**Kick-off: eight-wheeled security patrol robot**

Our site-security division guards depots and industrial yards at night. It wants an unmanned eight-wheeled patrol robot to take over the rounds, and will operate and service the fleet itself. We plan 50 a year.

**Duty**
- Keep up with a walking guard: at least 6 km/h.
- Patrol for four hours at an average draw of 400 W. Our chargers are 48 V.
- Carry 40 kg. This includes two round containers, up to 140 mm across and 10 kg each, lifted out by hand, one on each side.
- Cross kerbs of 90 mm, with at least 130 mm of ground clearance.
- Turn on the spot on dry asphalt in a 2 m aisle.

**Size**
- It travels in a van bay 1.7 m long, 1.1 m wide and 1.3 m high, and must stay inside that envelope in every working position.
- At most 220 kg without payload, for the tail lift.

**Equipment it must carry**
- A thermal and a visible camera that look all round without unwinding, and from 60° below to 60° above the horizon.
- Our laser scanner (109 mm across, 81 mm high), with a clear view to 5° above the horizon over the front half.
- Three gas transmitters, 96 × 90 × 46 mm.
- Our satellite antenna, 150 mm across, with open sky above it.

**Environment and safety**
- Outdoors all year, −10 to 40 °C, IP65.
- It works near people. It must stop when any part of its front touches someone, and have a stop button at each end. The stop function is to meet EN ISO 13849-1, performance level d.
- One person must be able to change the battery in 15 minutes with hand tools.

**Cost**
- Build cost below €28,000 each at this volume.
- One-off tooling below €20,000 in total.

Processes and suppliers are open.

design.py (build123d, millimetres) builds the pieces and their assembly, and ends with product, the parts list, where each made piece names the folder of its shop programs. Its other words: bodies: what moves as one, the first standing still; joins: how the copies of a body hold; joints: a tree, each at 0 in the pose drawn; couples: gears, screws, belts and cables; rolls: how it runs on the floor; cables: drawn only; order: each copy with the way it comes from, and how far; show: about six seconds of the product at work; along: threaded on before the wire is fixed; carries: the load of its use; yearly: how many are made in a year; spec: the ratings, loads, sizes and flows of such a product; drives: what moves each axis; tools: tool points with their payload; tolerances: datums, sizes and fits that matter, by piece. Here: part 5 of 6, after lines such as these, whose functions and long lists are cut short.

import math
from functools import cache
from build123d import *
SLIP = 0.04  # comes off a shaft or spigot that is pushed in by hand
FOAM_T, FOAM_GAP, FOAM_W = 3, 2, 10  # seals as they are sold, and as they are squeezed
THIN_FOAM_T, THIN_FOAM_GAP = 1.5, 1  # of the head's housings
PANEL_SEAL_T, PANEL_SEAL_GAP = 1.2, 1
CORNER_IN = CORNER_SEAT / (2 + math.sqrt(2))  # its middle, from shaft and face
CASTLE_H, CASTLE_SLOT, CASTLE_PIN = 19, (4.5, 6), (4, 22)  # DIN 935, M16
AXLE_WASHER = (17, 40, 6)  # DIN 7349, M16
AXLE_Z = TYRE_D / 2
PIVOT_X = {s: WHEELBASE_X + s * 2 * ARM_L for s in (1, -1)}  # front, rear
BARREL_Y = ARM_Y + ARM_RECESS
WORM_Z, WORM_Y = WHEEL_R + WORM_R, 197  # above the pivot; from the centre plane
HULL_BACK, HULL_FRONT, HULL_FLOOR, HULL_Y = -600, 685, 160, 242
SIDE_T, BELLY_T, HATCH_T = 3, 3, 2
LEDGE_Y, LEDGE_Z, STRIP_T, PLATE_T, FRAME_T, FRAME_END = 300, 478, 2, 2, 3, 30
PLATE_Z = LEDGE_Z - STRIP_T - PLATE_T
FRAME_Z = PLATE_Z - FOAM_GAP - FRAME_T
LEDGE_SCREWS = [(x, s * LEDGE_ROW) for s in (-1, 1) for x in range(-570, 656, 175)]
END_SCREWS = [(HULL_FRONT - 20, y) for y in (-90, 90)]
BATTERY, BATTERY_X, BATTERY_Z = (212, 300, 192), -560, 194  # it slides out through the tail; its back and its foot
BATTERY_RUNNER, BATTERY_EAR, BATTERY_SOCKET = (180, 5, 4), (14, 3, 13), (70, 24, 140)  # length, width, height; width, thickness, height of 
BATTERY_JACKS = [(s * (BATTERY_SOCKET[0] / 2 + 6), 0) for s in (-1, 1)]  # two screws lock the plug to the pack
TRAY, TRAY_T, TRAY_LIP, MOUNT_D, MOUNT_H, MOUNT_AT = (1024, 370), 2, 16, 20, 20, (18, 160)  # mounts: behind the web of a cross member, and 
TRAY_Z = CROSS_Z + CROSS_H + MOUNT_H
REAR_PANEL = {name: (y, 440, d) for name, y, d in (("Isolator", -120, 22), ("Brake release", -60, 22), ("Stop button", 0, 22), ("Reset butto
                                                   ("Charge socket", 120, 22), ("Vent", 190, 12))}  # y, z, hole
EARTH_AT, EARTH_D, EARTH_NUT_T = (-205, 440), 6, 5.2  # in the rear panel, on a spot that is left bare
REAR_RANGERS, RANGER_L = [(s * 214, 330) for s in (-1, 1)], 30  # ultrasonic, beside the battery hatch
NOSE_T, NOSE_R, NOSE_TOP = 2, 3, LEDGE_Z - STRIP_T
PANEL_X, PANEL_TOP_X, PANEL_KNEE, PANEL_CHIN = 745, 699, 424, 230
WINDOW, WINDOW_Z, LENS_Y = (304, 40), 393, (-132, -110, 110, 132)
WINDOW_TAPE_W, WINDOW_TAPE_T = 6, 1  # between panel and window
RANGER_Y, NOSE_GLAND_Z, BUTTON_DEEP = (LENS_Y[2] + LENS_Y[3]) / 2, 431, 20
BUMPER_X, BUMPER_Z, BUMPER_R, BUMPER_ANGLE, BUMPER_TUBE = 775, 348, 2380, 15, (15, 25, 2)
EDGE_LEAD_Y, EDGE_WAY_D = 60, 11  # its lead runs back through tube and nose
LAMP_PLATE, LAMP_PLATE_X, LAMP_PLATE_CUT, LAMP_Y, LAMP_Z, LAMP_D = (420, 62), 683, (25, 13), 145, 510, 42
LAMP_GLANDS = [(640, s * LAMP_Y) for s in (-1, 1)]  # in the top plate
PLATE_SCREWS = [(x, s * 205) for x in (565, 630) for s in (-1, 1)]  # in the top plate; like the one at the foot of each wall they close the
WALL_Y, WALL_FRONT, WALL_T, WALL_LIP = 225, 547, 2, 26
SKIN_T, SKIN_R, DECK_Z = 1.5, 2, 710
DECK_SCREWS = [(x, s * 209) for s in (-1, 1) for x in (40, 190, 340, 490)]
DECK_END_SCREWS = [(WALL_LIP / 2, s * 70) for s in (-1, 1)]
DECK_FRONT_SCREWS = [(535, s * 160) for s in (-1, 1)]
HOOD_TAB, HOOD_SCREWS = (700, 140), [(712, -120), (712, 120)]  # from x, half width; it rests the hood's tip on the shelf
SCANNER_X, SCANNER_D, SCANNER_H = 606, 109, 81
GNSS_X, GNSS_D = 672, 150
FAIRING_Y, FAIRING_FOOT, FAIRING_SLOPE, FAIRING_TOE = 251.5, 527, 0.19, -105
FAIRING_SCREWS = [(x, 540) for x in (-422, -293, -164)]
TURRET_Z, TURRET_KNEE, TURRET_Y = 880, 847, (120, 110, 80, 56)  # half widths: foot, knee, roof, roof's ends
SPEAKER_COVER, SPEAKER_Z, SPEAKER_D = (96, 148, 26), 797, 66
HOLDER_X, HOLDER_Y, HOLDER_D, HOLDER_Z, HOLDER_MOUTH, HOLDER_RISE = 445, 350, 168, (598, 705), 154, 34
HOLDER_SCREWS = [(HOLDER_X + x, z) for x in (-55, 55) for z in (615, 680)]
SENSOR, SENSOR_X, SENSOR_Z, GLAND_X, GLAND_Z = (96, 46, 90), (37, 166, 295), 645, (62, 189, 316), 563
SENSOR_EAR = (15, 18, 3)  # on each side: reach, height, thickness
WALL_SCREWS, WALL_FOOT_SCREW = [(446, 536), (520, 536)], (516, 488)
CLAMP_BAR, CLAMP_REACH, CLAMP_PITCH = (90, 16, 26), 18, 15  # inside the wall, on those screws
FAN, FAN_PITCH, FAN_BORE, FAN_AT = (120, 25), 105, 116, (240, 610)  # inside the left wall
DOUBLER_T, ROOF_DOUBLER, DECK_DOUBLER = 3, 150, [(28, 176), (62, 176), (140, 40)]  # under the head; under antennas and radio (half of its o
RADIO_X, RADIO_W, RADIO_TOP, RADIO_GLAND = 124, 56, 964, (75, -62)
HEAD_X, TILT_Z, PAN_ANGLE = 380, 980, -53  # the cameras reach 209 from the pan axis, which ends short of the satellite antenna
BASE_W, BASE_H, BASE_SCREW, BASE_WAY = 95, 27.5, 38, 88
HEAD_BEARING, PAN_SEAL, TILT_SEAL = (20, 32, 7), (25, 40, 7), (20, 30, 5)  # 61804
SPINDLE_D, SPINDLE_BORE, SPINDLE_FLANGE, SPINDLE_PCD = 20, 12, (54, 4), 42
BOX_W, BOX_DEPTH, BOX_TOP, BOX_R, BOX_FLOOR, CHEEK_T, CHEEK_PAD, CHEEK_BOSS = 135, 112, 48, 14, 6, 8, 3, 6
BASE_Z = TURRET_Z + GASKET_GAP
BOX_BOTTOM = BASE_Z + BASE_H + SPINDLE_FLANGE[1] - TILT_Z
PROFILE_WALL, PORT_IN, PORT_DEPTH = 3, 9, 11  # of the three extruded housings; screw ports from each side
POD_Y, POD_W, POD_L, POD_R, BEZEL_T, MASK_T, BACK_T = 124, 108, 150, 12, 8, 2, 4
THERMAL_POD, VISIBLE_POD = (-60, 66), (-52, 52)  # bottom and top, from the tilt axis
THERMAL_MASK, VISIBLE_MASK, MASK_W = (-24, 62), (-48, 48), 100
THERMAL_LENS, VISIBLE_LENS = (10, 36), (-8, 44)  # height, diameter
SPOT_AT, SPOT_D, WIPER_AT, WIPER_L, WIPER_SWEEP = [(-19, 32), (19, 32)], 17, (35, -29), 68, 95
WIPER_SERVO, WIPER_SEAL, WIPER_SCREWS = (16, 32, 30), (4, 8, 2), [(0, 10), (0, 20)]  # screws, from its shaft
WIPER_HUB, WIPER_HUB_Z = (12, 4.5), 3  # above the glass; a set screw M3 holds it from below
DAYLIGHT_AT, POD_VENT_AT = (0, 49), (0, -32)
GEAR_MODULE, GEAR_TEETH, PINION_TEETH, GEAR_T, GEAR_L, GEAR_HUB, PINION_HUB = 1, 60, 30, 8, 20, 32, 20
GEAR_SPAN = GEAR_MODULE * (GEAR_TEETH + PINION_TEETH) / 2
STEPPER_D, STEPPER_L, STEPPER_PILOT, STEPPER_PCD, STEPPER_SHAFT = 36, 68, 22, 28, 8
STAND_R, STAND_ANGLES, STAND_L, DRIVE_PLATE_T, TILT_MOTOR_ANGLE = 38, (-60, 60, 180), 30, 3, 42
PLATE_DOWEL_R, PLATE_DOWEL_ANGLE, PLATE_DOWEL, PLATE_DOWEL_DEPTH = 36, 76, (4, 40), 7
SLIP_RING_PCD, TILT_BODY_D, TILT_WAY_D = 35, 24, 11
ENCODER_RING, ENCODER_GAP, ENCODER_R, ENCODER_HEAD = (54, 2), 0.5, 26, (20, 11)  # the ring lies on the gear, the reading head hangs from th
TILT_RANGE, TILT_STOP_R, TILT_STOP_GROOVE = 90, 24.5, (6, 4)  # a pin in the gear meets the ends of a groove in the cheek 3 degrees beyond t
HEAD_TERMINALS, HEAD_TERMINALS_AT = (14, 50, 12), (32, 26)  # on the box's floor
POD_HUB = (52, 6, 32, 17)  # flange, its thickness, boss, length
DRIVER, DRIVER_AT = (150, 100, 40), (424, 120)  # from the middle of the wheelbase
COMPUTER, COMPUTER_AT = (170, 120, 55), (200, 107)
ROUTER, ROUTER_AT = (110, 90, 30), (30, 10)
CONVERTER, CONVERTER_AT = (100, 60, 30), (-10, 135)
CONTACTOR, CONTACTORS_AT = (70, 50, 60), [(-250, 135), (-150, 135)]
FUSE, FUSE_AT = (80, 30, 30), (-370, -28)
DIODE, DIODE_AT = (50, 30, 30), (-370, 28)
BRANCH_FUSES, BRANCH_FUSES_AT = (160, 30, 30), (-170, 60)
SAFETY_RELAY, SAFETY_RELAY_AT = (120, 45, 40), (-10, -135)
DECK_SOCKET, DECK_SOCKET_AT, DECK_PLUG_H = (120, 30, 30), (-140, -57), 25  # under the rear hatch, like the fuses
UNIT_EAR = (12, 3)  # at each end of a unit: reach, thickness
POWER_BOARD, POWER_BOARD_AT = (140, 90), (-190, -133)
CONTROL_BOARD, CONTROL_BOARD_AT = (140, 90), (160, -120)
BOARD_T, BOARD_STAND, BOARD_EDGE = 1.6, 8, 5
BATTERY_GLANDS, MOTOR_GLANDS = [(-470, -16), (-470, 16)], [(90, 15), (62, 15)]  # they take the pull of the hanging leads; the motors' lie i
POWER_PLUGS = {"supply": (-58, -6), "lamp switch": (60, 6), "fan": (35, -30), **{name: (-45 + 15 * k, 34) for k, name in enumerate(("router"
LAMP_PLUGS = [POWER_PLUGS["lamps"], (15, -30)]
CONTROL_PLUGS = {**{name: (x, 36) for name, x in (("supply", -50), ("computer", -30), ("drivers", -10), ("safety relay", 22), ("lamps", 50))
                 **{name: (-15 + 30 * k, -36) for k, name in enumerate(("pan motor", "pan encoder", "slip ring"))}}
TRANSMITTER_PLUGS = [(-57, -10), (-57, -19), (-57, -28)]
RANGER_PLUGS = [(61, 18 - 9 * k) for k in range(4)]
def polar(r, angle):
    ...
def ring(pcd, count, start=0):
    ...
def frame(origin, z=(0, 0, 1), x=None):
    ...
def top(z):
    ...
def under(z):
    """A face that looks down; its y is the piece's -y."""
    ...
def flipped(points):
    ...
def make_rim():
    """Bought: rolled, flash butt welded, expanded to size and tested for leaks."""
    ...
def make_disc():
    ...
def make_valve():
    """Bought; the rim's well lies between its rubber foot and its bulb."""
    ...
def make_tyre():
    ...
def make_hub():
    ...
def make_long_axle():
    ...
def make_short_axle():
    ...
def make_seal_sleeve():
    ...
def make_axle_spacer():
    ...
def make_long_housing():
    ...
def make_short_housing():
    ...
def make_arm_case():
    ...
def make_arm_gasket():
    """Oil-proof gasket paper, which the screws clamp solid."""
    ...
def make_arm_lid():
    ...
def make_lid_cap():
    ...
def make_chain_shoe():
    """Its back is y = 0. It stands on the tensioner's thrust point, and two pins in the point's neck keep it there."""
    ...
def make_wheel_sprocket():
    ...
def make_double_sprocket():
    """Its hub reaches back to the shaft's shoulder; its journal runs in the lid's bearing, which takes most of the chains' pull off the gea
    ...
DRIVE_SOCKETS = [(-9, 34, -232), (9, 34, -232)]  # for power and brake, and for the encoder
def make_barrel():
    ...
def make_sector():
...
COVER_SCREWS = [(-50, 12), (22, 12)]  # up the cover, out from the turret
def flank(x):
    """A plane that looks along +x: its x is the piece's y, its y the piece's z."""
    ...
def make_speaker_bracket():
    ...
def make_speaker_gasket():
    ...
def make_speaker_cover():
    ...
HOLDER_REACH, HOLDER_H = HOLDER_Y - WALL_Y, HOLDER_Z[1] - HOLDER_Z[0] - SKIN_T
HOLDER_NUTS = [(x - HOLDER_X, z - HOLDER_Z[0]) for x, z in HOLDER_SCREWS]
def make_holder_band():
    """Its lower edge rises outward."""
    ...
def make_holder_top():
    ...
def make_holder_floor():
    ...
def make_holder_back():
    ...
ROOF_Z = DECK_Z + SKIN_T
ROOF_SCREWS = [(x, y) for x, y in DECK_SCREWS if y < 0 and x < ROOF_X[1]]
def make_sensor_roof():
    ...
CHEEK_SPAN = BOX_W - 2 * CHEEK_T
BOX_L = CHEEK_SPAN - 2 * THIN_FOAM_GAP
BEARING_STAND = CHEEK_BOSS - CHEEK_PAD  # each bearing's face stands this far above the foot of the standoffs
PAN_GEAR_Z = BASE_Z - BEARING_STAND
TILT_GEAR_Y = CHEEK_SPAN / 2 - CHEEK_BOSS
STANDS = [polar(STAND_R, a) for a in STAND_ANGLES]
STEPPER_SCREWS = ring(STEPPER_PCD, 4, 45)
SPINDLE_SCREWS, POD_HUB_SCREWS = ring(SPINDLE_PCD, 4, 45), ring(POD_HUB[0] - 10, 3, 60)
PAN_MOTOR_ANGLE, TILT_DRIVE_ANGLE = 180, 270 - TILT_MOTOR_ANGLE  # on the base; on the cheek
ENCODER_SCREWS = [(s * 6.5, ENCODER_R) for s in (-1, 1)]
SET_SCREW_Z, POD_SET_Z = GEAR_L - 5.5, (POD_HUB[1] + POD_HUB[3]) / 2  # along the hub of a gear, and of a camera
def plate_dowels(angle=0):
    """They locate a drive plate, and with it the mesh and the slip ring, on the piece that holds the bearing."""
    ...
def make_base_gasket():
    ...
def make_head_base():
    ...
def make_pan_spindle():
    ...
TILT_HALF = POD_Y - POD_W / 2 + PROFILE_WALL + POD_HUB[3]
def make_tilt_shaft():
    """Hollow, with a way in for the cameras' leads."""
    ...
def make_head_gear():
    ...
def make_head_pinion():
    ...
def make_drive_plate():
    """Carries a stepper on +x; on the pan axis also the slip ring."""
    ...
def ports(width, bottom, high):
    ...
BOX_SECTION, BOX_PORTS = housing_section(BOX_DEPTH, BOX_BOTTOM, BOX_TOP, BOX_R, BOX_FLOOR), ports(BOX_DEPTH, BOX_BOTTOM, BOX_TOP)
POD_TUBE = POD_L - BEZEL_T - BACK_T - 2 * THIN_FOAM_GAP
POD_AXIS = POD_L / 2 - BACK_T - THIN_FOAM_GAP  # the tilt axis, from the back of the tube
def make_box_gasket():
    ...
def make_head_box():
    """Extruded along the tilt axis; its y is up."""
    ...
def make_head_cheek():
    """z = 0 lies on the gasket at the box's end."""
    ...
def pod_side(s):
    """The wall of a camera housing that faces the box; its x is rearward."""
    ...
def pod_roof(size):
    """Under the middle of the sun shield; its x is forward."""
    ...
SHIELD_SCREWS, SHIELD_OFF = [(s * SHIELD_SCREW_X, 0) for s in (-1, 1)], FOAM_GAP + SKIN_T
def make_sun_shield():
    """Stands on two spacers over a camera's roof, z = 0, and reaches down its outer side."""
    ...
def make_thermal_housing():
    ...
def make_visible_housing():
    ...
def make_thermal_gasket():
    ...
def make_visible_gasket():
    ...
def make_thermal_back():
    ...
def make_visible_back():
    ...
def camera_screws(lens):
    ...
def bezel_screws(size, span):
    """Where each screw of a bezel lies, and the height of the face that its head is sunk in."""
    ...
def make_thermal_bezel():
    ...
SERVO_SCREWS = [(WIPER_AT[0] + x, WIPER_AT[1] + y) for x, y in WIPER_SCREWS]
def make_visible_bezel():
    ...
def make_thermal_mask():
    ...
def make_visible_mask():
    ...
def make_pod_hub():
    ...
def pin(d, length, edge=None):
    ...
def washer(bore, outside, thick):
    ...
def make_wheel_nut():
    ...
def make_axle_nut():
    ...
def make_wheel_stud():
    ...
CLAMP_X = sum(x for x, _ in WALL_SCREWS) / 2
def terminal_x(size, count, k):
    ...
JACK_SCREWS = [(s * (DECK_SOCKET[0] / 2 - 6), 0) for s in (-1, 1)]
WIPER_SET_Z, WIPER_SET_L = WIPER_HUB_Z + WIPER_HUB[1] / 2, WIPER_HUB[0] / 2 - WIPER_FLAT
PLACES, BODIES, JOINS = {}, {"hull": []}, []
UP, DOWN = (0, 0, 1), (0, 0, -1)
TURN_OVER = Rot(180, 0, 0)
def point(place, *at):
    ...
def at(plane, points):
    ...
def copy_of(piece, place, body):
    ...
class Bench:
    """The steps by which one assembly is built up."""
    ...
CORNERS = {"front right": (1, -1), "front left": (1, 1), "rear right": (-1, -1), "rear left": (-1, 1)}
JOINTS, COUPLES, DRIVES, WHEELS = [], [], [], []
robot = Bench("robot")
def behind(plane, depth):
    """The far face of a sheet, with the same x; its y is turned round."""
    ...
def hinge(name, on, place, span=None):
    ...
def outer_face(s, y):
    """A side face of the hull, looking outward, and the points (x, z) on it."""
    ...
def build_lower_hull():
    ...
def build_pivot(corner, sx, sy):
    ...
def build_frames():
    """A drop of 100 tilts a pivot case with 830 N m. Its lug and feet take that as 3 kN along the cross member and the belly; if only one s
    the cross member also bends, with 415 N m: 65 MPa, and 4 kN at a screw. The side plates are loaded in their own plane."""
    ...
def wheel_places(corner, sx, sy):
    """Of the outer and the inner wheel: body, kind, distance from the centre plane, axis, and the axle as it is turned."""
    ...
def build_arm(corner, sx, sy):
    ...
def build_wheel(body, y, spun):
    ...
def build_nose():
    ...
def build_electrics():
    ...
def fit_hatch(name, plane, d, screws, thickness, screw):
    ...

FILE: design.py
def build_battery():
    """It is changed from behind, with the robot on its wheels and without power: hatch, plug and pack are unscrewed, and it comes out by its handle."""
    place, rearward = Pos(BATTERY_X, 0, BATTERY_Z), (-1, 0, 0)
    robot.fit("Battery", place, way=rearward, travel=300)
    robot.fit_screws("ISO4762 M6x16", behind(ahead(BATTERY_X), BATTERY_EAR[1]), flipped(RAIL_SCREWS))
    robot.fit("Battery plug", place * Pos(0, 0, BATTERY_SOCKET[2]), way=rearward, travel=70)
    robot.fit_screws("ISO7380 M4x10", place * Pos(0, 0, BATTERY_SOCKET[2]) * behind(ahead(0), UNIT_EAR[1]), BATTERY_JACKS)
    door, outside = Bench("battery hatch"), TAIL_PLANE.offset(FOAM_GAP + HATCH_T)
    door.fit("Battery hatch", TAIL_PLANE.offset(FOAM_GAP).location)
    door.fit("Air filter", outside.location)
    door.fit_screws("ISO7380 M4x10", behind(outside, HATCH_T), FAN_SCREWS)
    robot.fit_foam("Battery hatch gasket", TAIL_PLANE.location, 5, BATTERY_SCREWS)
    robot.fit_group(door, way=rearward, travel=40)
    robot.fit_screws("ISO7380 M5x12", outside, BATTERY_SCREWS)
    fit_hatch("Belly hatch", under(HULL_FLOOR), 5, BELLY_SCREWS, HATCH_T, "ISO7380 M5x12")


def build_upper_hull():
    upper, lamps, front_wall, tail_wall = Bench("upper hull"), Bench("lamps"), Bench("front wall"), Bench("rear wall")
    plate = upper.fit("Top plate", Pos(0, 0, PLATE_Z))
    upper.fit_blind_nuts(4, under(PLATE_Z), flipped(PLATE_SCREWS), plate)
    walls = []
    for s, name in ((-1, "Right wall"), (1, "Left wall")):
        (plane, on), bench = outer_face(s, WALL_Y), Bench(name.lower())
        walls.append(bench.fit(name, Location()))
        bench.fit_blind_nuts(4, behind(plane, WALL_T), flipped(on([*FAIRING_SCREWS, WALL_FOOT_SCREW] + SENSOR_SCREWS * (s < 0))), walls[-1])
        bench.fit_blind_nuts(4, under(WALL_TOP - WALL_T), flipped([p for p in DECK_SCREWS if p[1] * s > 0]), walls[-1])
        upper.fit_group(bench)
        JOINS.append([walls[-1], plate, "weld"])
    front = front_wall.fit("Front wall", Location())
    front_wall.fit_blind_nuts(4, under(WALL_TOP - WALL_T), flipped(DECK_FRONT_SCREWS), front)
    upper.fit_group(front_wall, way=(1, 0, 0), travel=40)
    JOINS.extend([front, other, "weld"] for other in (plate, *walls))
    shelf = upper.fit("Scanner shelf", Location(), way=(1, 0, 0), join="weld", to=front)
    rear = tail_wall.fit("Rear wall", Location())
    tail_wall.fit_blind_nuts(4, under(WALL_TOP - SKIN_T), flipped(DECK_END_SCREWS), rear)
    tail_wall.fit_blind_nuts(4, behind(REAR_PLANE, SKIN_T), flipped(REAR_SCREWS), rear)
    upper.fit_group(tail_wall, travel=250)
    JOINS.extend([rear, other, "weld"] for other in (plate, *walls))
    for s in (-1, 1):
        plane, on = outer_face(s, WALL_Y)
        upper.fit("Clamp bar", at(behind(plane, WALL_T), flipped(on([(CLAMP_X, WALL_SCREWS[0][1])]))))
        upper.fit_sealed_screws("ISO7380 M4x10", plane, on(WALL_SCREWS))
        upper.fit_screws("ISO7380 M4x6", plane, on([WALL_FOOT_SCREW]))
    upper.fit_screws("ISO7380 M4x6", top(NOSE_TOP), PLATE_SCREWS)
    # The fan drives 80 m3/h (26 W/K) through both filters: over the tray, down past motors and pack, and out at the tail.
    # With 150 W lost inside and the sun on the skin, the air leaves 8 K warmer than it came: 43 C on a day of 35.
    inlet = Plane((FAN_AT[0], WALL_Y, FAN_AT[1]), x_dir=(-1, 0, 0), z_dir=(0, 1, 0))
    upper.fit("Air filter", inlet.location)
    upper.fit("Fan", behind(inlet, WALL_T))
    upper.fit_screws("ISO4762 M4x35", behind(inlet, WALL_T + FAN[1]), FAN_SCREWS)
    upper.fit_in_panel("Gland M12", 12, under(PLATE_Z), flipped(LAMP_GLANDS), PLATE_T, 20)
    upper.fit_in_panel("Gland M12", 12, ahead(WALL_FRONT), HOOD_GLANDS, WALL_T, 20)
    upper.fit("Shelf grommet", Pos(SCANNER_X, 0, SHELF_Z + WALL_T), travel=10, join="press", to=shelf)
    upper.fit_in_panel("Gland M16", 16, side(-WALL_Y), GLANDS, WALL_T, 20)
    upper.fit("Laser scanner", Pos(SCANNER_X, 0, SHELF_Z), way=(1, 0, 0), travel=200)
    upper.fit_screws("ISO7380 M4x10", top(SHELF_Z + WALL_T), SCANNER_SCREWS)
    robot.fit_foam("Hull gasket", Pos(0, 0, PLATE_Z - FOAM_GAP), 5, END_SCREWS, 120)
    robot.fit_group(upper, travel=120)
    robot.fit("Ledge strip", [Pos(0, y, NOSE_TOP) for y in sorted({y for _, y in LEDGE_SCREWS})], travel=20)
    robot.fit_screws("ISO7380 M5x10", top(LEDGE_Z), LEDGE_SCREWS)
    lamps.fit("Lamp plate", Location())
    for place in at(ahead(LAMP_PLATE_X), LAMPS):
        lamps.fit_unit([("Lamp", None), ("Lamp lens", None)], place)
        lamps.fit("Panel nut M30", place * Pos(0, 0, -2) * TURN_OVER, travel=30)
    robot.fit_group(lamps, way=(1, 0, 0))
    robot.fit_screws("ISO7380 M5x14", top(NOSE_TOP + 2), END_SCREWS, path=[(0, 0, 85), (150, 0, 0)])
    robot.fit("Gas transmitter", at(side(-WALL_Y), [(x, SENSOR_Z) for x in SENSOR_X]))
    robot.fit_screws("ISO7380 M4x10", side(-WALL_Y - SENSOR_EAR[2]), SENSOR_SCREWS)
    for s in (-1, 1):
        plane, on = outer_face(s, WALL_Y)
        holder, place = Bench(f"side holder {s + 2}"), Pos(HOLDER_X, s * WALL_Y, HOLDER_Z[0]) * Rot(0, 0, 90 + 90 * s)
        back = holder.fit("Holder back", place * side(0).location)
        holder.fit_clinch_nuts(4, place * side(-WALL_T).location, HOLDER_NUTS, back)
        floor = holder.fit("Holder floor", place * Pos(0, 0, HOLDER_RISE + 2), way=(0, -1, 0), join="weld", to=back)
        band = holder.fit("Holder band", place, way=(0, -1, 0), travel=220, join="weld", to=[back, floor])
        holder.fit("Holder top", place * Pos(0, 0, HOLDER_H), join="weld", to=[band, back])
        robot.fit_group(holder, way=(0, s, 0))
        robot.fit_sealed_screws("ISO7380 M4x8", behind(plane, WALL_T), flipped(on(HOLDER_SCREWS)), path=[(0, -45 * s, 0), (0, 0, 110)])
        robot.fit("Standoff M4x25", at(plane, on(FAIRING_SCREWS)))


def build_tail():
    """All the deck's leads end in one plug, which is mated in plain view through the rear hatch."""
    place = Pos(*DECK_SOCKET_AT, TRAY_Z + TRAY_T + DECK_SOCKET[2])
    robot.fit("Deck plug", place, travel=200)
    robot.fit_screws("ISO7380 M4x10", place * Pos(0, 0, UNIT_EAR[1]), JACK_SCREWS)
    fit_hatch("Rear hatch", REAR_PLANE, 4, REAR_SCREWS, SKIN_T, "ISO7380 M4x10")
    tail = Bench("fairing")
    tail.fit("Fin", Location(), join="weld", to=tail.fit("Fairing", Location()))
    robot.fit_group(tail, travel=200)
    for s in (-1, 1):
        plane, on = outer_face(s, FAIRING_Y)
        robot.fit_screws("ISO7380 M4x8", plane, on(FAIRING_SCREWS))


def build_stepper(name, place, on, gear_turn=0):
    """A drive plate with its stepper, pinion and encoder head; z = 0 of place is the face of the gear's bearing."""
    bench, shaft, low = Bench(f"{name} motor", on), f"{name} pinion", STAND_L - BEARING_STAND
    plate = bench.fit("Drive plate", place * Pos(0, 0, low))
    motor, in_mesh = place * Pos(GEAR_SPAN, 0), (180 - gear_turn * GEAR_TEETH) / PINION_TEETH
    drive = bench.fit_unit([("Geared stepper", on), ("Geared stepper shaft", shaft, in_mesh)], motor * Pos(0, 0, low + DRIVE_PLATE_T))
    bench.fit_screws("ISO4762 M3x8", motor * Pos(0, 0, low) * TURN_OVER, STEPPER_SCREWS)
    pinion = bench.fit("Head pinion", motor * Rot(0, 0, in_mesh), way=DOWN, body=shaft)
    bench.fit_screws("ISO4026 M4x6", motor * Rot(0, 0, in_mesh) * flank(STEPPER_SHAFT / 2 + 5).location, [(0, SET_SCREW_Z)], shaft)
    bench.fit("Encoder head", place * Pos(0, 0, low), way=DOWN)
    bench.fit_screws("ISO7380 M3x8", place * Pos(0, 0, low + DRIVE_PLATE_T), ENCODER_SCREWS)
    hinge(shaft, on, motor)
    return bench, drive, pinion


def build_gear(bench, place, body, way=UP):
    gear = Bench(f"{body} gear", body)
    name = gear.fit("Head gear", place)
    if body == "tilt":
        gear.fit("Dowel 5x14", place * Pos(-TILT_STOP_R, 0, 1 - BEARING_STAND - TILT_STOP_GROOVE[1]), way=DOWN, join="press", to=name)
    gear.fit("Encoder ring", place * Pos(0, 0, 1 + GEAR_T), join="glue", to=name)
    bench.fit_group(gear, place, way, 90)
    bench.fit_screws("ISO4026 M4x8", place * flank(GEAR_HUB / 2).location, [(0, SET_SCREW_Z)], body)
    return name


def build_pod(deck, axis, s):
    """It is built on the bench; its set screw and its plugs are reached through its back."""
    kind, size, span, lens = ("Thermal", THERMAL_POD, THERMAL_MASK, THERMAL_LENS) if s < 0 else ("Visible", VISIBLE_POD, VISIBLE_MASK, VISIBLE_LENS)
    place, corners = axis * frame((-POD_AXIS, s * POD_Y, 0), z=(1, 0, 0), x=(0, 1, 0)), ports(POD_W, *size)
    tube, front, collar, lid = [Bench(f"{kind} {what}", "tilt") for what in ("pod", "front", "hub", "lid")]
    tube.fit(f"{kind} housing", place)
    outside = place * pod_side(-s).location
    hub = outside * Pos(0, 0, -PROFILE_WALL) * TURN_OVER
    collar.fit("Camera hub", hub)
    collar.fit("Shaft O-ring", hub * Pos(0, 0, CORNER_IN), way=DOWN, travel=10)
    tube.fit_group(collar, hub, (1, 0, 0), 110)
    tube.fit_screws("ISO10642 M4x8", outside, POD_HUB_SCREWS)
    face, back = place * Pos(0, 0, POD_TUBE + THIN_FOAM_GAP), place * Pos(0, 0, -THIN_FOAM_GAP - BACK_T)
    floor = face * Pos(0, 0, BEZEL_T - MASK_T)
    plate = front.fit(f"{kind} bezel", face)
    front.fit(f"{kind} camera", face * Pos(0, lens[0]), way=DOWN)
    front.fit_screws("ISO10642 M3x12", floor, camera_screws(lens))
    if s > 0:
        front.fit("Spot lamp", at(face, SPOT_AT), join="glue", to=plate)
        wiper = [copy_of("Wiper motor", face * Pos(*WIPER_AT), "tilt"), copy_of("Wiper motor shaft", face * Pos(*WIPER_AT, -5.9), "wiper")]
        front.step(wiper, face, DOWN, 30)
        front.fit_screws("ISO10642 M3x12", floor, SERVO_SCREWS)
        front.fit("Wiper seal", floor * Pos(*WIPER_AT, -0.3) * TURN_OVER, way=DOWN, travel=20, join="press", to=plate)
    tube.fit_thin_foam(f"{kind} gasket", place * Pos(0, 0, POD_TUBE), corners)
    tube.fit_group(front, face, UP, 120)
    for where, z in bezel_screws(size, span):
        tube.fit_screws("ISO10642 M3x16", face * Pos(0, 0, z), [where])
    tube.fit(f"{kind} mask", floor, join="glue", to=plate)  # on double-sided tape, which peels off for the screws under it
    tube.fit(f"{kind} window", floor * Pos(0, lens[0]), join="glue", to=plate)
    if s > 0:
        glass = face * Pos(*WIPER_AT, BEZEL_T)
        tube.fit_unit([("Wiper arm", "wiper"), ("Wiper rocker", "wiper"), ("Wiper blade", "wiper")], glass)  # slid on by hand, down to a gauge on the mask
        tube.fit_screws("ISO4026 M3x5", glass * side((SLIP - WIPER_HUB[0]) / 2).location, [(0, WIPER_SET_Z)], "wiper")  # on the shaft's flat
        hinge("wiper", "tilt", face * Pos(*WIPER_AT), [0, WIPER_SWEEP])
        DRIVES.append({"joint": "wiper", "by": wiper, "rated": 0.15, "peak": 0.3, "speed": 180})  # both ends are set in the servo, which parks upright without a signal
    else:
        tube.fit("Light sensor", floor * Pos(*DAYLIGHT_AT), join="glue", to=plate)
    roof = place * pod_roof(size).location * Rot(0, 0, 90 - 90 * s)
    tube.fit("Spacer M3", at(roof, SHIELD_SCREWS), travel=10)
    tube.fit("Sun shield", roof, travel=60)
    tube.fit_screws("ISO7380 M3x8", roof * Pos(0, 0, SHIELD_OFF), SHIELD_SCREWS)
    deck.fit_group(tube, axis, (0, s, 0), 40)
    deck.fit_screws("ISO4026 M5x8", hub * flank(POD_HUB[2] / 2).location, [(0, POD_SET_Z)], "tilt")
    deck.fit_thin_foam(f"{kind} gasket", back * Pos(0, 0, BACK_T), corners, way=DOWN, body="tilt")
    if s < 0:  # the whole head breathes through this vent, by way of the hollow shaft
        lid.fit("Thermal back", back)
        lid.fit_in_panel("Vent", 12, back * TURN_OVER, flipped([POD_VENT_AT]), BACK_T, 20)
        deck.fit_group(lid, back, DOWN, 40)
    else:
        deck.fit("Visible back", back, way=DOWN, body="tilt")
    deck.fit_screws("ISO7380 M3x12", back * TURN_OVER, flipped(corners), "tilt")


def fit_stands(bench, gears, block):
    """What carries and locates a drive plate."""
    foot = gears * Pos(0, 0, -BEARING_STAND)
    bench.fit("Standoff M4x30", at(foot, STANDS))
    bench.fit("Dowel 4x40", at(foot * Pos(0, 0, -PLATE_DOWEL_DEPTH), plate_dowels()), join="press", to=block)

def build_pan(deck, axis):
    """The box stays open at both ends until the slip ring's leads have come up through the spindle, to the terminals on its floor."""
    pan, box, base = Pos(HEAD_X, 0, 0), Bench("head box", "pan"), Bench("head base")
    hinge("pan", "hull", axis)  # endless, on its slip ring
    tube = box.fit("Head box", axis * side(BOX_L / 2).location)
    floor = axis * Pos(0, 0, BOX_BOTTOM)
    box.fit("Shaft O-ring", floor * Pos(0, 0, CORNER_IN), way=DOWN, travel=10)
    box.fit("Pan spindle", floor, way=DOWN)
    box.fit_screws("ISO10642 M4x8", floor * under(0.5 - SPINDLE_FLANGE[1]).location, SPINDLE_SCREWS)
    box.fit("Head terminals", floor * Pos(*HEAD_TERMINALS_AT, BOX_FLOOR), way=(0, 1, 0), travel=70, join="glue", to=tube)
    block = base.fit("Head base", pan * Pos(0, 0, BASE_Z))
    base.fit_bearing("Head bearing", pan * Pos(0, 0, BASE_Z + BASE_H - PAN_SEAL[2] - 1 - HEAD_BEARING[2]), "pan", "hull")
    base.fit_bearing("Head bearing", pan * Pos(0, 0, PAN_GEAR_Z), "pan", "hull", way=DOWN)
    base.fit("Pan seal", pan * Pos(0, 0, BASE_Z + BASE_H) * TURN_OVER, way=DOWN, join="press", to=block)
    gears = pan * Pos(0, 0, PAN_GEAR_Z) * Rot(0, 0, PAN_MOTOR_ANGLE) * TURN_OVER
    base.fit_group(box, travel=70)
    base.fit("Shim 20x28", gears, body="pan")
    gear = build_gear(base, gears * Rot(0, 0, -PAN_ANGLE), "pan")
    fit_stands(base, gears, block)
    deck.fit_gasket("Base gasket", pan * Pos(0, 0, TURRET_Z))
    deck.fit_group(base, travel=70)
    deck.fit_screws("ISO7380 M6x16", pan * under(TURRET_Z - SKIN_T - DOUBLER_T).location, BASE_SCREWS)
    motor, drive, pinion = build_stepper("pan", gears, "hull", -PAN_ANGLE)
    plate = gears * Pos(0, 0, STAND_L - BEARING_STAND + DRIVE_PLATE_T)
    deck.fit_group(motor, gears, UP, 200)
    deck.fit_screws("ISO7380 M4x8", plate, STANDS)
    JOINS.append([deck.fit_unit([("Slip ring", "hull"), ("Slip ring rotor", "pan")], plate, travel=170)[1], "Pan spindle-1", "glue"])  # a dab of silicone, which pulls free
    deck.fit_screws("ISO7380 M3x6", plate * Pos(0, 0, 2.5), ring(SLIP_RING_PCD, 3, 60))
    COUPLES.append({"follows": "pan pinion", "drive": "pan", "ratio": GEAR_TEETH / PINION_TEETH, "between": [pinion, gear]})
    DRIVES.append({"joint": "pan", "by": drive, "rated": 3, "peak": 5.5, "speed": 60})


def build_tilt(deck, axis):
    hinge("tilt", "pan", axis * Rot(90, 0, 0), [-TILT_RANGE, TILT_RANGE])
    for s in (-1, 1):  # the drive comes with the first cheek, and is wired through the other end
        place, cheek = axis * frame((0, s * CHEEK_SPAN / 2, 0), z=(0, s, 0), x=(-s, 0, 0)), Bench(f"cheek {s + 2}", "pan")
        plate = cheek.fit("Head cheek", place)
        cheek.fit_bearing("Head bearing", place * Pos(0, 0, -CHEEK_BOSS), "tilt", "pan", way=DOWN)
        cheek.fit("Tilt seal", place * Pos(0, 0, CHEEK_T) * TURN_OVER, way=DOWN, join="press", to=plate)
        if s < 0:
            gears = axis * frame((0, -TILT_GEAR_Y, 0), z=(0, 1, 0), x=(-math.sin(math.radians(TILT_MOTOR_ANGLE)), 0, -math.cos(math.radians(TILT_MOTOR_ANGLE))))
            shaft = Bench("tilt shaft", "tilt")
            tube = shaft.fit("Tilt shaft", axis * side(0).location)
            gear = build_gear(shaft, gears, "tilt", DOWN)
            shaft.fit("Shim 20x28", gears, way=DOWN)  # sets the play of the bearings
            cheek.fit_group(shaft, gears, UP, 60)
            fit_stands(cheek, gears, plate)
            motor, drive, pinion = build_stepper("tilt", gears, "pan")
            cheek.fit_group(motor, gears, UP, 160)
            cheek.fit_screws("ISO7380 M4x8", gears * Pos(0, 0, STAND_L - BEARING_STAND + DRIVE_PLATE_T), STANDS)
            cheek.fit("Tilt grommet", axis * flank(TILT_BODY_D / 2).location, travel=10, body="tilt", join="press", to=tube)
            COUPLES.append({"follows": "tilt pinion", "drive": "tilt", "ratio": GEAR_TEETH / PINION_TEETH, "between": [pinion, gear]})
            DRIVES.append({"joint": "tilt", "by": drive, "rated": 3, "peak": 5.5, "speed": 40})
        deck.fit_thin_foam("Box gasket", place * Pos(0, 0, -THIN_FOAM_GAP), BOX_PORTS, body="pan")
        deck.fit_group(cheek, place, UP, 170 if s < 0 else 50)
        deck.fit_screws("ISO7380 M3x16", place * Pos(0, 0, CHEEK_T), BOX_PORTS, "pan")


def build_head(deck):
    axis = Pos(HEAD_X, 0, TILT_Z) * Rot(0, 0, PAN_ANGLE)
    build_pan(deck, axis)
    build_tilt(deck, axis)
    for s in (-1, 1):
        build_pod(deck, axis, s)


def build_deck():
    deck, speaker, tab, face, front = Bench("deck"), Bench("speaker bracket"), Bench("hood tab"), top(DECK_Z), SPEAKER_PLANE.location
    plate = deck.fit("Deck", Pos(0, 0, DECK_Z - SKIN_T))
    hood = deck.fit("Hood", Location(), way=(1, 0, 0), join="weld", to=plate)  # TIG, dressed flush like all seams of the covers
    roof = deck.fit("Turret roof", Location(), join="weld", to=[plate, hood])
    for name, s in (("Turret left side", 1), ("Turret right side", -1)):
        deck.fit(name, Location(), way=(0, s, 0), travel=100, join="weld", to=[plate, roof])
    strip = tab.fit("Hood tab", Pos(0, 0, SHELF_Z + WALL_T))
    tab.fit_clinch_nuts(4, top(SHELF_Z + 2 * WALL_T), HOOD_SCREWS, strip)
    deck.fit_group(tab, path=[(-40, 0, 0), (0, 0, -40)])
    bracket = speaker.fit("Speaker bracket", front)
    speaker.fit_blind_nuts(3, front * TURN_OVER, flipped(SPEAKER_SCREWS), bracket)
    for s in (-1, 1):
        speaker.fit_clinch_nuts(3, front * frame((s * (BRACKET_W / 2 - 2), 0, 0), z=(-s, 0, 0), x=(0, 1, 0)), [(u, -s * v) for u, v in COVER_SCREWS], bracket)
    deck.fit_group(speaker, front, UP, 40)
    JOINS.extend([[strip, hood, "weld"], [bracket, roof, "weld"]])
    below = DECK_Z - SKIN_T - DOUBLER_T
    deck.fit("Deck doubler", Pos(0, 0, below), way=DOWN, join="glue", to=plate)  # epoxy, over the whole face, after painting
    doubler, under_roof = Bench("roof doubler"), Pos(HEAD_X, 0, TURRET_Z - SKIN_T - DOUBLER_T)
    sheet = doubler.fit("Roof doubler", under_roof, join="glue", to=roof)
    doubler.fit_blind_nuts(4, under_roof * TURN_OVER, DOUBLER_SCREWS, sheet)
    deck.fit_group(doubler, way=DOWN, travel=200)
    deck.fit_screws("ISO7380 M4x8", Pos(HEAD_X, 0, TURRET_Z), DOUBLER_SCREWS)
    deck.fit_in_panel("Gland M12", 12, under(DECK_Z - SKIN_T), flipped([GNSS_GLAND]), SKIN_T, 12, nut_path=[(0, 0, 7), (-100, 0, 0), (0, 0, -60)])
    deck.fit_in_panel("Satellite antenna", 16, face, [(GNSS_X, 0)], SKIN_T, 30)
    deck.fit_foam("Speaker gasket", front * Pos(0, 0, 2), 3, SPEAKER_SCREWS)
    deck.fit("Loudspeaker", front * Pos(0, 0, 2 + FOAM_GAP))
    deck.fit_screws("ISO4762 M3x10", front * Pos(0, 0, 5 + FOAM_GAP), SPEAKER_SCREWS)
    deck.fit("Speaker cover", front)
    for s in (-1, 1):
        deck.fit_screws("ISO7380 M3x8", front * frame((s * SPEAKER_COVER[0] / 2, 0, 0), z=(s, 0, 0), x=(0, 1, 0)), [(u, s * v) for u, v in COVER_SCREWS])
    build_head(deck)
    for place in at(face, ANTENNAS):
        deck.fit_gasket("Sealing washer 16", place, PANEL_SEAL_GAP, PANEL_SEAL_T)
        JOINS.append([*deck.fit_unit([("Antenna base", None), ("Antenna rod", None)], place * Pos(0, 0, PANEL_SEAL_GAP)), "glue"])  # sold in one piece
        deck.fit("Panel nut M16", place * Pos(0, 0, below - DECK_Z) * TURN_OVER)
    deck.fit_in_panel("Gland M12", 12, face, [RADIO_GLAND], SKIN_T, 20)
    deck.fit("Radio", Pos(RADIO_X, 0, DECK_Z))
    deck.fit_sealed_screws("ISO7380 M4x12", under(below), RADIO_SCREWS)
    robot.fit_foam("Deck gasket", Pos(0, 0, WALL_TOP), 4, ALL_DECK_SCREWS)
    robot.fit_group(deck, path=[(12, 0, 0), (0, 0, 130)])
    robot.fit("Sensor roof", Location())
    robot.fit_screws("ISO7380 M4x12", top(ROOF_Z), ROOF_SCREWS)
    for s in (-1, 1):
        robot.fit_screws("ISO7380 M4x10", face, [p for p in DECK_SCREWS + DECK_FRONT_SCREWS if p[1] * s > 0 and p not in ROOF_SCREWS])
    robot.fit_screws("ISO7380 M4x10", face, DECK_END_SCREWS)
    robot.fit_screws("ISO7380 M4x8", under(SHELF_Z), flipped(HOOD_SCREWS))


build_lower_hull()
for corner, signs in CORNERS.items():
    build_pivot(corner, *signs)
build_frames()
for corner, signs in CORNERS.items():
    build_arm(corner, *signs)
build_nose()
build_electrics()
build_upper_hull()
build_deck()
build_tail()
build_battery()
for row in (1, 0):  # the outer wheels overlap the inner ones, and go on last
    for corner, signs in CORNERS.items():
        body, _, y, _, spun = wheel_places(corner, *signs)[row]
        build_wheel(body, y, spun)


# ================================================================ Harness
def cable(d, *route, finish="black rubber"):
    """Straight runs between corners, bent at four diameters where there is room. A corner is a point of the hull, or (body, point)."""
    corners = [(p[0], Vector(p[1])) if isinstance(p[0], str) else ("hull", Vector(p)) for p in route]
    through = []
    for k, ((body, a), (next_body, b)) in enumerate(zip(corners, corners[1:])):
        way, bends = (b - a).normalized(), (k > 0, k < len(corners) - 2)
        cut = min(4 * d, (b - a).length / max(sum(bends), 1) - 0.1)
        start, end = a + way * cut * bends[0], b - way * cut * bends[1]
        stations = [(body, start), (next_body, end)] if (end - start).length > 1 else [(body, start) if not bends[0] else (next_body, end)]
        through += [[on, [round(v, 1) for v in p], [round(v, 3) for v in way]] for on, p in stations]
    return {"d": d, "finish": finish, "through": through}


def terminals(size, where, count):
    """Gives the top of terminal k on side s of a unit on the tray."""
    return lambda k, s, aside=0: (where[0] + terminal_x(size, count, k) + aside, where[1] + s * (size[1] / 2 + 6), TRAY_Z + TRAY_T + 19)


def plug(board, at):
    return board[0] + at[0], board[1] + at[1], TRAY_Z + BOARD_STAND + BOARD_T


def power(name):
    return plug(POWER_BOARD_AT, POWER_PLUGS[name])


def control(name):
    return plug(CONTROL_BOARD_AT, CONTROL_PLUGS[name])


def rising(start, z):
    return [start, (*start[:2], z)]


def falling(end, z):
    return rising(end, z)[::-1]


def bridge(d, start, end, z, **more):
    """From terminal to terminal, over the units."""
    return cable(d, *rising(start, z), *falling(end, z), **more)


def from_rear_panel(name, length, aside=0):
    """From the back of a unit in the rear panel, up over the end of the tray."""
    (y, z, _), x = REAR_PANEL[name], TRAY_X[0] - 25
    return [(HULL_BACK + length - PANEL_SEAL_GAP, y + aside, z), (x, y + aside, z), (x, y + aside, LOW)]


RED, GREY = {"finish": "red rubber"}, {"finish": "grey rubber"}
LOW, MID, HIGH = 565, 580, 595  # the harness lies in three layers over the tray
fuse, diode, branch, converter, computer, router, relay, deck_socket, *contactors = [terminals(*unit) for unit in (
    (FUSE, FUSE_AT, 2), (DIODE, DIODE_AT, 1), (BRANCH_FUSES, BRANCH_FUSES_AT, 7), (CONVERTER, CONVERTER_AT, 2), (COMPUTER, COMPUTER_AT, 4), (ROUTER, ROUTER_AT, 4),
    (SAFETY_RELAY, SAFETY_RELAY_AT, 5), (DECK_SOCKET, DECK_SOCKET_AT, 5), *[(CONTACTOR, where, 2) for where in CONTACTORS_AT])]


def supply_leads():
    first, second = contactors
    plug_x, plug_top = BATTERY_X - BATTERY_SOCKET[1] / 2, BATTERY_Z + BATTERY_SOCKET[2] + 20
    plus, minus = [[*rising((plug_x, y, plug_top), 410), (x, y, 410), (x, y, MID)] for x, y in BATTERY_GLANDS]  # pulled out, the plug is laid up over the pack's way
    lug = HULL_BACK + BELLY_T + EARTH_NUT_T + 2.8
    earth = [(x, EARTH_AT[0] + aside, EARTH_AT[1]) for x, aside in ((lug, 26.5), (lug, 42), (TRAY_X[0] - 25, 42))]
    return [cable(9, *plus, *falling(fuse(0, 1), MID), **RED), cable(9, *minus, *falling(branch(1, 1), MID)),
            cable(4, *earth, (*earth[-1][:2], LOW), *falling(branch(2, 1), LOW), finish="green rubber"),
            cable(9, *from_rear_panel("Isolator", 45, -5), *falling(fuse(0, -1), LOW), **RED), cable(9, *from_rear_panel("Isolator", 45, 5), *falling(first(0, -1, -4), LOW), **RED),
            bridge(9, first(1, -1), second(0, -1), LOW, **RED), bridge(9, second(1, -1), branch(0, 1), HIGH, **RED), bridge(4, first(0, -1, 5), branch(4, 1), MID, **RED),
            cable(7, *from_rear_panel("Charge socket", 28), *falling(diode(0, 1), LOW)), bridge(7, diode(0, -1), branch(5, -1), LOW), bridge(5, branch(5, 1), fuse(1, -1), HIGH, **RED),
            bridge(6, branch(4, -1), converter(0, -1), MID), bridge(7, converter(1, -1), power("supply"), HIGH),
            bridge(5, power("computer"), computer(0, -1), LOW), bridge(4, power("router"), router(0, -1), LOW), bridge(5, power("control"), control("supply"), LOW),
            bridge(4, power("lamp switch"), control("lamps"), MID, **GREY), bridge(4, control("computer"), computer(2, -1), LOW, **GREY), bridge(5, computer(0, 1), router(2, 1), LOW, **GREY)]


def clamped(s, k, start, end, z):
    """From under the top plate, up through the clamp bar on the wall."""
    place = CLAMP_X + k * CLAMP_PITCH, s * (WALL_Y - WALL_T - CLAMP_REACH)
    return [*start, (*place, start[-1][2]), (*place, z), *falling(end, z)]


def stop_leads():
    button = point(BUTTON_PLANE.location, 0, 0, PANEL_SEAL_GAP - BUTTON_DEEP)
    corner = point(BUTTON_PLANE.location, 0, 0, (NOSE_GLAND_Z - BUTTON_PLANE.origin.Z) / BUTTON_PLANE.z_dir.Z)
    inputs = [from_rear_panel("Stop button", BUTTON_DEEP), from_rear_panel("Reset button", BUTTON_DEEP), from_rear_panel("Brake release", 28, -6)]
    edge = [(x, EDGE_LEAD_Y, z) for x, z in ((BUMPER_X, BUMPER_Z), (715, BUMPER_Z), (715, NOSE_GLAND_Z), (630, NOSE_GLAND_Z), (590, NOSE_GLAND_Z - 8))]
    return [*[cable(4, *start, *falling(relay(k, -1), LOW), **GREY) for k, start in enumerate(inputs)],
            cable(4, *clamped(-1, 0, [button, corner, (630, 0, NOSE_GLAND_Z)], relay(3, -1), MID), **GREY), cable(4, *clamped(1, 0, edge, relay(4, -1), MID), **GREY),
            *[bridge(4, relay(k, 1), contactor(1, 1), HIGH, **GREY) for k, contactor in enumerate(contactors)],
            bridge(5, relay(3, 1), control("safety relay"), LOW, **GREY), cable(5, *from_rear_panel("Brake release", 28), *falling(branch(6, -1), LOW))]


def drive_leads():
    runs, chains = [], [rising(control("drivers"), LOW), rising(relay(2, 1), LOW), from_rear_panel("Brake release", 28, 6)]  # CAN, safe torque off and brake release go from driver to driver
    for way, (corner, (sx, sy)) in enumerate(reversed(CORNERS.items())):
        driver = lambda k, s, aside=0: terminals(DRIVER, driver_at(sx, sy), 5)(2 + sx * k, sy * s, aside)
        links = [(-1, -1), (0, 1), (1, 1)]
        runs += [bridge(8, branch(way, -1), driver(-2, -1), HIGH), *[cable(4, *start, *falling(driver(*link, -4), LOW), **GREY) for start, link in zip(chains, links)]]
        chains = [rising(driver(*link, 4), LOW) for link in links]
        for k, (d, finish) in enumerate(((8, "orange rubber"), (6, "green rubber"))):  # power with brake, and encoder
            x, up, back = DRIVE_SOCKETS[k]
            socket, (x, y), z, sag = (PIVOT_X[sx] - sx * x, sy * (BARREL_Y + back), AXLE_Z + up), motor_glands(sx, sy)[k], (LOW, MID)[k], 345 - 15 * k
            runs.append(cable(d, *rising(driver(2 - k, -1), z), (x, y, z), (x, y, 420), (x - sx * 70, y, 420), (x - sx * 70, y, sag),
                              *[(f"{corner} arm", p) for p in falling(socket, sag)], finish=finish))
            down, _, along = SWING_SOCKETS[k]
            runs.append(bridge(d, (PIVOT_X[sx] - sx * (SWING_FACE + along), sy * WORM_Y, AXLE_Z + WORM_Z - down), driver(k - 2, 1), z, finish=finish))
    return runs


def hull_leads():
    """Fan, rangers, lamps, transmitters and scanner: each lead has a socket of its own."""
    lamps, rangers = [plug(POWER_BOARD_AT, p) for p in LAMP_PLUGS], [plug(CONTROL_BOARD_AT, p) for p in RANGER_PLUGS]
    fan = [(FAN_AT[0] - FAN[0] / 2 - back, WALL_Y - WALL_T - FAN[1] + 5, FAN_AT[1]) for back in (0, 30)]
    runs = [cable(4, *fan, *falling(power("fan"), FAN_AT[1]))]
    for k, (s, (x, y)) in enumerate(zip((-1, 1), LAMP_GLANDS)):
        front = [(u - WINDOW_TAPE_T, s * RANGER_Y, z) for u, z in ((PANEL_X - NOSE_T - 25, WINDOW_Z), (705, WINDOW_Z), (705, NOSE_GLAND_Z), (600, NOSE_GLAND_Z))]
        runs += [cable(4, *clamped(s, -1, front, rangers[k], HIGH)), cable(4, *clamped(s, 1, [(LAMP_PLATE_X - 24, y, LAMP_Z), (x, y, LAMP_Z), (x, y, 436)], lamps[k], HIGH + 10))]
    for (y, z), socket in zip(REAR_RANGERS, rangers[2:]):
        x, inward = TRAY_X[0] - 25, math.copysign(TRAY[1] / 2, y)
        runs.append(cable(4, (HULL_BACK + RANGER_L - PANEL_SEAL_GAP, y, z), (x, y, z), (x, inward, FRAME_Z), (x, inward, LOW), *falling(socket, LOW)))
    for x, (gland_x, gland_z), socket in zip(SENSOR_X, GLANDS, TRANSMITTER_PLUGS):
        start = (x - 26, 26 - SENSOR[1] - WALL_Y, SENSOR_Z - SENSOR[2] / 2 - 17)
        runs.append(cable(4.5, *rising(start, gland_z - 2), (x - 8, -WALL_Y - 44, gland_z), (gland_x, -WALL_Y - 44, gland_z), (gland_x, 35 - WALL_Y, gland_z),
                          *falling(plug(CONTROL_BOARD_AT, socket), gland_z)))
    for (y, z), end, look in zip(HOOD_GLANDS, (power("scanner"), router(1, -1)), ({}, GREY)):
        runs.append(cable(4, *rising((SCANNER_X, y / 5, SHELF_Z), z), (WALL_FRONT + 38, y, z), (WALL_FRONT - 40, y, z), (WALL_FRONT - 100, y, HIGH), *falling(end, HIGH), **look))
    return runs


PAN_PLATE_Z = PAN_GEAR_Z - STAND_L + BEARING_STAND - DRIVE_PLATE_T


def deck_leads():
    """They hang from the deck as one loom with its plug, which is passed aft as the deck goes on."""
    (x, y), over = GNSS_GLAND, DECK_Z + 35
    satellite = [*rising((GNSS_X, 0, DECK_Z - 15), 660), (x, y, 660), (x, y, over), (x - 70, y, over)]
    speaker = [point(SPEAKER_PLANE.location, 0, 0, -depth) for depth in (18, 60)]
    starts = [(4, satellite), (4, speaker), (5, [(HEAD_X, -4, PAN_PLATE_Z - 28)]), (5, [(HEAD_X, 4, PAN_PLATE_Z - 28)]), (3, [(HEAD_X, ENCODER_R, PAN_PLATE_Z + DRIVE_PLATE_T)]),
              (4, [(HEAD_X - GEAR_SPAN, 0, PAN_PLATE_Z - STEPPER_L)]), *[(5, [(*antenna, DECK_Z - 13)]) for antenna in ANTENNAS],
              (5, [(RADIO_X, -RADIO_W / 2 - 3, DECK_Z + 42), (RADIO_X, RADIO_GLAND[1] - 8, DECK_Z + 42), (*RADIO_GLAND, DECK_Z + 42)])]
    runs = []
    for k, (d, start) in enumerate(starts):
        end, z = (DECK_SOCKET_AT[0] + 10 * (k - len(starts) // 2), DECK_SOCKET_AT[1], TRAY_Z + TRAY_T + DECK_SOCKET[2] + DECK_PLUG_H), 645 - 4 * k
        runs.append(cable(d, *start, (*start[-1][:2], z), *falling(end, z)))
    ends = {-1: [power("radio"), power("satellite"), control("pan motor"), control("pan encoder"), control("slip ring")], 1: [router(2, -1), router(0, 1), computer(3, -1), computer(3, 1)]}
    runs += [bridge(4, deck_socket(k, s), end, MID, **GREY) for s in (-1, 1) for k, end in enumerate(ends[s])]
    return runs + [bridge(5, deck_socket(4, 1, 4 * s), router(3, s), LOW) for s in (-1, 1)]  # coax


def head_leads():
    head = lambda body, *points: [(body, point(Pos(HEAD_X, 0, TILT_Z) * Rot(0, 0, PAN_ANGLE), *p)) for p in points]
    block = lambda k, z: rising((HEAD_TERMINALS_AT[0], HEAD_TERMINALS_AT[1] + 8 * (k - 2.5), BOX_BOTTOM + BOX_FLOOR + HEAD_TERMINALS[2]), z)
    motor, encoder = polar(GEAR_SPAN, TILT_DRIVE_ANGLE), polar(ENCODER_R, TILT_DRIVE_ANGLE - 90)
    plate, face, free = STAND_L - BEARING_STAND - TILT_GEAR_Y, POD_L / 2 - BEZEL_T, TILT_HALF + 6
    runs = [cable(4, *head("pan", *block(0, -32), *falling((0, 0, PAN_PLATE_Z + 17 - TILT_Z), -32))),
            cable(2, *head("pan", *block(1, encoder[1]), (encoder[0], 14, encoder[1]), (encoder[0], plate, encoder[1])), **GREY),
            cable(3, *head("pan", *block(5, motor[1]), (0, 54.5, motor[1]), (motor[0], 54.5, motor[1]), (motor[0], plate + DRIVE_PLATE_T + STEPPER_L, motor[1])))]
    for k, s, lens, depth in ((2, -1, THERMAL_LENS, 72), (3, 1, VISIBLE_LENS, 96)):
        through = head("tilt", (0, 0, 1.7 * s), (0, s * free, 1.7 * s), (-55, s * free, 0), (-55, s * POD_Y, lens[0]), (face - depth, s * POD_Y, lens[0]))
        runs.append(cable(3, *head("pan", *block(k, -36), (44, 0, -24), (44, 0, 1.7 * s)), *through, **GREY))
    y, z = POD_Y + WIPER_AT[0], WIPER_AT[1] + 8
    runs.append(cable(2, *head("pan", *block(4, -36), (44, 2.6, -20), (44, 2.6, 0)), *head("tilt", (0, 2.6, 0), (0, free, -2), (-48, free, -5), (-48, y, z), (face - WIPER_SERVO[2], y, z))))
    for u, v in SPOT_AT:
        s = math.copysign(1, u)
        runs.append(cable(2, *head("tilt", (face - 90, POD_Y + 24 * s, 0), (face - 90, POD_Y + 42 * s, 0), (face - 70, POD_Y + 35 * s, v), (face - 12, POD_Y + u, v), (face, POD_Y + u, v))))
    return runs + [cable(1.5, *head("tilt", (face - 50, -POD_Y, THERMAL_LENS[0] + 22), (face - 50, -POD_Y, DAYLIGHT_AT[1]), (face - 2, -POD_Y, DAYLIGHT_AT[1])))]


# Supply rails
#   48 V: battery, 100 A, fused inside, on a shrouded plug. Plus runs through the main fuse and the isolator to two contactors in series (16 mm2).
#         Minus is never switched: it runs straight to the fuse block's minus bar (16 mm2), which a strap bonds to the hull, on a stud of its own.
#         Branch fuses: 10 A to the converter, from behind the isolator (2 x 1.5 mm2); 25 A from the charge diode (2 x 4 mm2) and 5 A to the brake release, both ahead of the isolator.
#         So the robot charges, at 20 A, while it is off, and the diode keeps the socket's contacts dead.
#   48 V drives: from the contactors, which first charge the drivers through a resistor, through a branch fuse of 40 A to each of the four servo drivers
#         (2 x 6 mm2, 50 A peak); together they are held to 100 A.
#   12 V: converter, 15 A, to the power board, which fuses router, radio, scanner, satellite antenna, computer, control board, lamps and fan.
#   Safe 12 V, 3 A: from the control board through two contacts of the safety relay and back, for both stepper modules and the wiper.
#   5 V and 3.3 V: a switching regulator (1 A, 0.2 W lost) and a linear one behind it on the control board, 0.3 A, for its controller, transceivers and the head's encoders.
# Motors, brakes and encoders
#   Drive gearmotor, 4: channel A of its corner's driver; orange cable (3 x 2.5 mm2, 40 A peak, and the brake), green encoder cable; both hang from glands, in a loop for the swing.
#   Swing gearmotor, 4: channel B of the same driver; orange and green cable.
#   Pan stepper, 1 A, and the absolute encoder on the pan axis: first stepper module and first pulse input of the control board, through the deck plug.
#   Tilt stepper, 1 A, and the absolute encoder on the tilt axis: second module and input, through deck plug, slip ring and the terminals in the head.
#   Wiper servo, 0.5 A: safe 12 V and a position pulse from the control board, by the same way and through the tilt shaft, like the cameras' 12 V and Ethernet.
#   Spots and daylight sensor: lamp output and light input of the camera blocks.
# Sensors and stops
#   Transmitters, 3: 12 V and RS485 from the control board. Scanner, radio and cameras: Ethernet to the router. Rod antennas: coax to the router.
#   Satellite antenna and loudspeaker: to the computer. The drivers are chained on the control board's CAN bus.
#   Ultrasonic rangers, 2 in the nose and 2 in the tail: 12 V and RS485 from the control board. They see what lies under the scanner's view; within 1.5 m the robot slows to 0.2 m/s, and on the frost setting within 2.5 m to 0.1.
#   Safety edge: on the safety relay's 8.2 kOhm input, and acts like a stop button; from 0.2 m/s the robot stands in 12, within the edge's overtravel.
#   Fan, 1.7 A: its own fuse of 3 A on the power board; its thermistor sets its speed.
#   Stop buttons, 2: each has both its contacts on a two-channel input of its own of the safety relay. Either one drops both contactors, the drivers' safe torque off
#         inputs and the safe 12 V: all drives are cut, and the brakes fall. The reset button starts it again only if the mirror contacts show both contactors open.
#         The control board's relay, which falls when the link is lost, works the safety relay's enable input.
#   Brake release: the key opens that enable input, and feeds the four drive brakes through the drivers' release inputs, from the pack or the charge socket, for pushing or towing.
CABLES = supply_leads() + stop_leads() + drive_leads() + hull_leads() + deck_leads() + head_leads()


def copies(piece, shape):
    return [place * shape for place in PLACES[piece]]


if __name__ == "__main__":
    assembly = Compound(children=[
        *copies("Wheel disc", make_disc()),  # Wheel disc
        *copies("Hub", make_hub()),  # Hub
        *copies("Long axle", make_long_axle()),  # Long axle
        *copies("Short axle", make_short_axle()),  # Short axle
        *copies("Seal sleeve", make_seal_sleeve()),  # Seal sleeve
        *copies("Axle spacer", make_axle_spacer()),  # Axle spacer
        *copies("Long axle housing", make_long_housing()),  # Long axle housing
        *copies("Short axle housing", make_short_housing()),  # Short axle housing
        *copies("Arm case", make_arm_case()),  # Arm case
        *copies("Arm gasket", make_arm_gasket()),  # Arm gasket
        *copies("Arm lid", make_arm_lid()),  # Arm lid
        *copies("Lid cap", make_lid_cap()),  # Lid cap
        *copies("Double sprocket", make_double_sprocket()),  # Double sprocket
        *copies("Wheel sprocket", make_wheel_sprocket()),  # Wheel sprocket
        *copies("Chain shoe", make_chain_shoe()),  # Chain shoe
        *copies("Pivot barrel", make_barrel()),  # Pivot barrel
        *copies("Worm sector", make_sector()),  # Worm sector
        *copies("Worm", make_worm()),  # Worm
        *copies("Pivot case", make_pivot_case()),  # Pivot case
        *copies("Pivot cover", make_pivot_cover()),  # Pivot cover
        *copies("Worm cap", make_worm_cap()),  # Worm cap
        *copies("Motor adapter", make_motor_adapter()),  # Motor adapter
        *copies("Coupling", make_coupling()),  # Coupling
        *copies("Side plate", make_side_plate()),  # Side plate
        *copies("Belly", make_belly()),  # Belly
        *copies("Ledge frame", make_ledge_frame()),  # Ledge frame
        *copies("Hull gasket", make_hull_gasket()),  # Hull gasket
        *copies("Deck gasket", make_deck_gasket()),  # Deck gasket
        *copies("Battery hatch gasket", make_battery_hatch_gasket()),  # Battery hatch gasket
        *copies("Belly hatch gasket", make_belly_hatch_gasket()),  # Belly hatch gasket
        *copies("Rear hatch gasket", make_rear_hatch_gasket()),  # Rear hatch gasket
        *copies("Speaker gasket", make_speaker_gasket()),  # Speaker gasket
        *copies("Battery hatch", make_battery_hatch()),  # Battery hatch
        *copies("Belly hatch", make_belly_hatch()),  # Belly hatch
        *copies("Rear hatch", make_rear_hatch()),  # Rear hatch
        *copies("Bumper beam", make_bumper_beam()),  # Bumper beam
        *copies("Ledge strip", make_ledge_strip()),  # Ledge strip
        *copies("Cross member", make_cross_member()),  # Cross member
        *copies("Battery rail", make_battery_rail()),  # Battery rail
        *copies("Tray", make_tray()),  # Tray
        *copies("Power board", make_power_board()),  # Power board
        *copies("Control board", make_control_board()),  # Control board
        *copies("Left cheek", make_left_cheek()),  # Left cheek
        *copies("Right cheek", make_right_cheek()),  # Right cheek
        *copies("Nose panel", make_nose_panel()),  # Nose panel
        *copies("Nose back", make_nose_back()),  # Nose back
        *copies("Nose window", make_nose_window()),  # Nose window
        *copies("Bumper", make_bumper()),  # Bumper
        *copies("Bumper post", make_bumper_post()),  # Bumper post

        *copies("Lamp plate", make_lamp_plate()),  # Lamp plate
        *copies("Top plate", make_top_plate()),  # Top plate
        *copies("Left wall", make_left_wall()),  # Left wall
        *copies("Right wall", make_right_wall()),  # Right wall
        *copies("Front wall", make_front_wall()),  # Front wall
        *copies("Rear wall", make_rear_wall()),  # Rear wall
        *copies("Scanner shelf", make_scanner_shelf()),  # Scanner shelf
        *copies("Deck", make_deck()),  # Deck
        *copies("Deck doubler", make_deck_doubler()),  # Deck doubler
        *copies("Roof doubler", make_roof_doubler()),  # Roof doubler
        *copies("Hood tab", make_hood_tab()),  # Hood tab
        *copies("Hood", make_hood()),  # Hood
        *copies("Fairing", make_fairing()),  # Fairing
        *copies("Fin", make_fin()),  # Fin
        *copies("Turret left side", make_turret_left()),  # Turret left side
        *copies("Turret right side", make_turret_right()),  # Turret right side
        *copies("Turret roof", make_turret_roof()),  # Turret roof
        *copies("Speaker bracket", make_speaker_bracket()),  # Speaker bracket
        *copies("Speaker cover", make_speaker_cover()),  # Speaker cover
        *copies("Holder band", make_holder_band()),  # Holder band
        *copies("Holder top", make_holder_top()),  # Holder top
        *copies("Holder floor", make_holder_floor()),  # Holder floor
        *copies("Holder back", make_holder_back()),  # Holder back
        *copies("Sensor roof", make_sensor_roof()),  # Sensor roof
        *copies("Base gasket", make_base_gasket()),  # Base gasket
        *copies("Box gasket", make_box_gasket()),  # Box gasket
        *copies("Thermal gasket", make_thermal_gasket()),  # Thermal gasket
        *copies("Visible gasket", make_visible_gasket()),  # Visible gasket
        *copies("Head base", make_head_base()),  # Head base
        *copies("Pan spindle", make_pan_spindle()),  # Pan spindle
        *copies("Tilt shaft", make_tilt_shaft()),  # Tilt shaft
        *copies("Head gear", make_head_gear()),  # Head gear
        *copies("Head pinion", make_head_pinion()),  # Head pinion
        *copies("Drive plate", make_drive_plate()),  # Drive plate
        *copies("Head box", make_head_box()),  # Head box
        *copies("Head cheek", make_head_cheek()),  # Head cheek
        *copies("Thermal housing", make_thermal_housing()),  # Thermal housing
        *copies("Visible housing", make_visible_housing()),  # Visible housing
        *copies("Thermal back", make_thermal_back()),  # Thermal back
        *copies("Visible back", make_visible_back()),  # Visible back
        *copies("Thermal bezel", make_thermal_bezel()),  # Thermal bezel
        *copies("Visible bezel", make_visible_bezel()),  # Visible bezel
        *copies("Thermal mask", make_thermal_mask()),  # Thermal mask
        *copies("Visible mask", make_visible_mask()),  # Visible mask
        *copies("Sun shield", make_sun_shield()),  # Sun shield
        *copies("Camera hub", make_pod_hub()),  # Camera hub
        *copies("Rim", make_rim()),  # Rim
        *copies("Tyre", make_tyre()),  # Tyre
        *copies("Tyre valve", make_valve()),  # Tyre valve
        *copies("Wheel stud", make_wheel_stud()),  # Wheel stud
        *copies("Wheel nut", make_wheel_nut()),  # Wheel nut
        *copies("Axle nut", make_axle_nut()),  # Axle nut
        *copies("Axle pin", pin(*CASTLE_PIN)),  # Axle pin
        *copies("Axle washer", washer(*AXLE_WASHER)),  # Axle washer
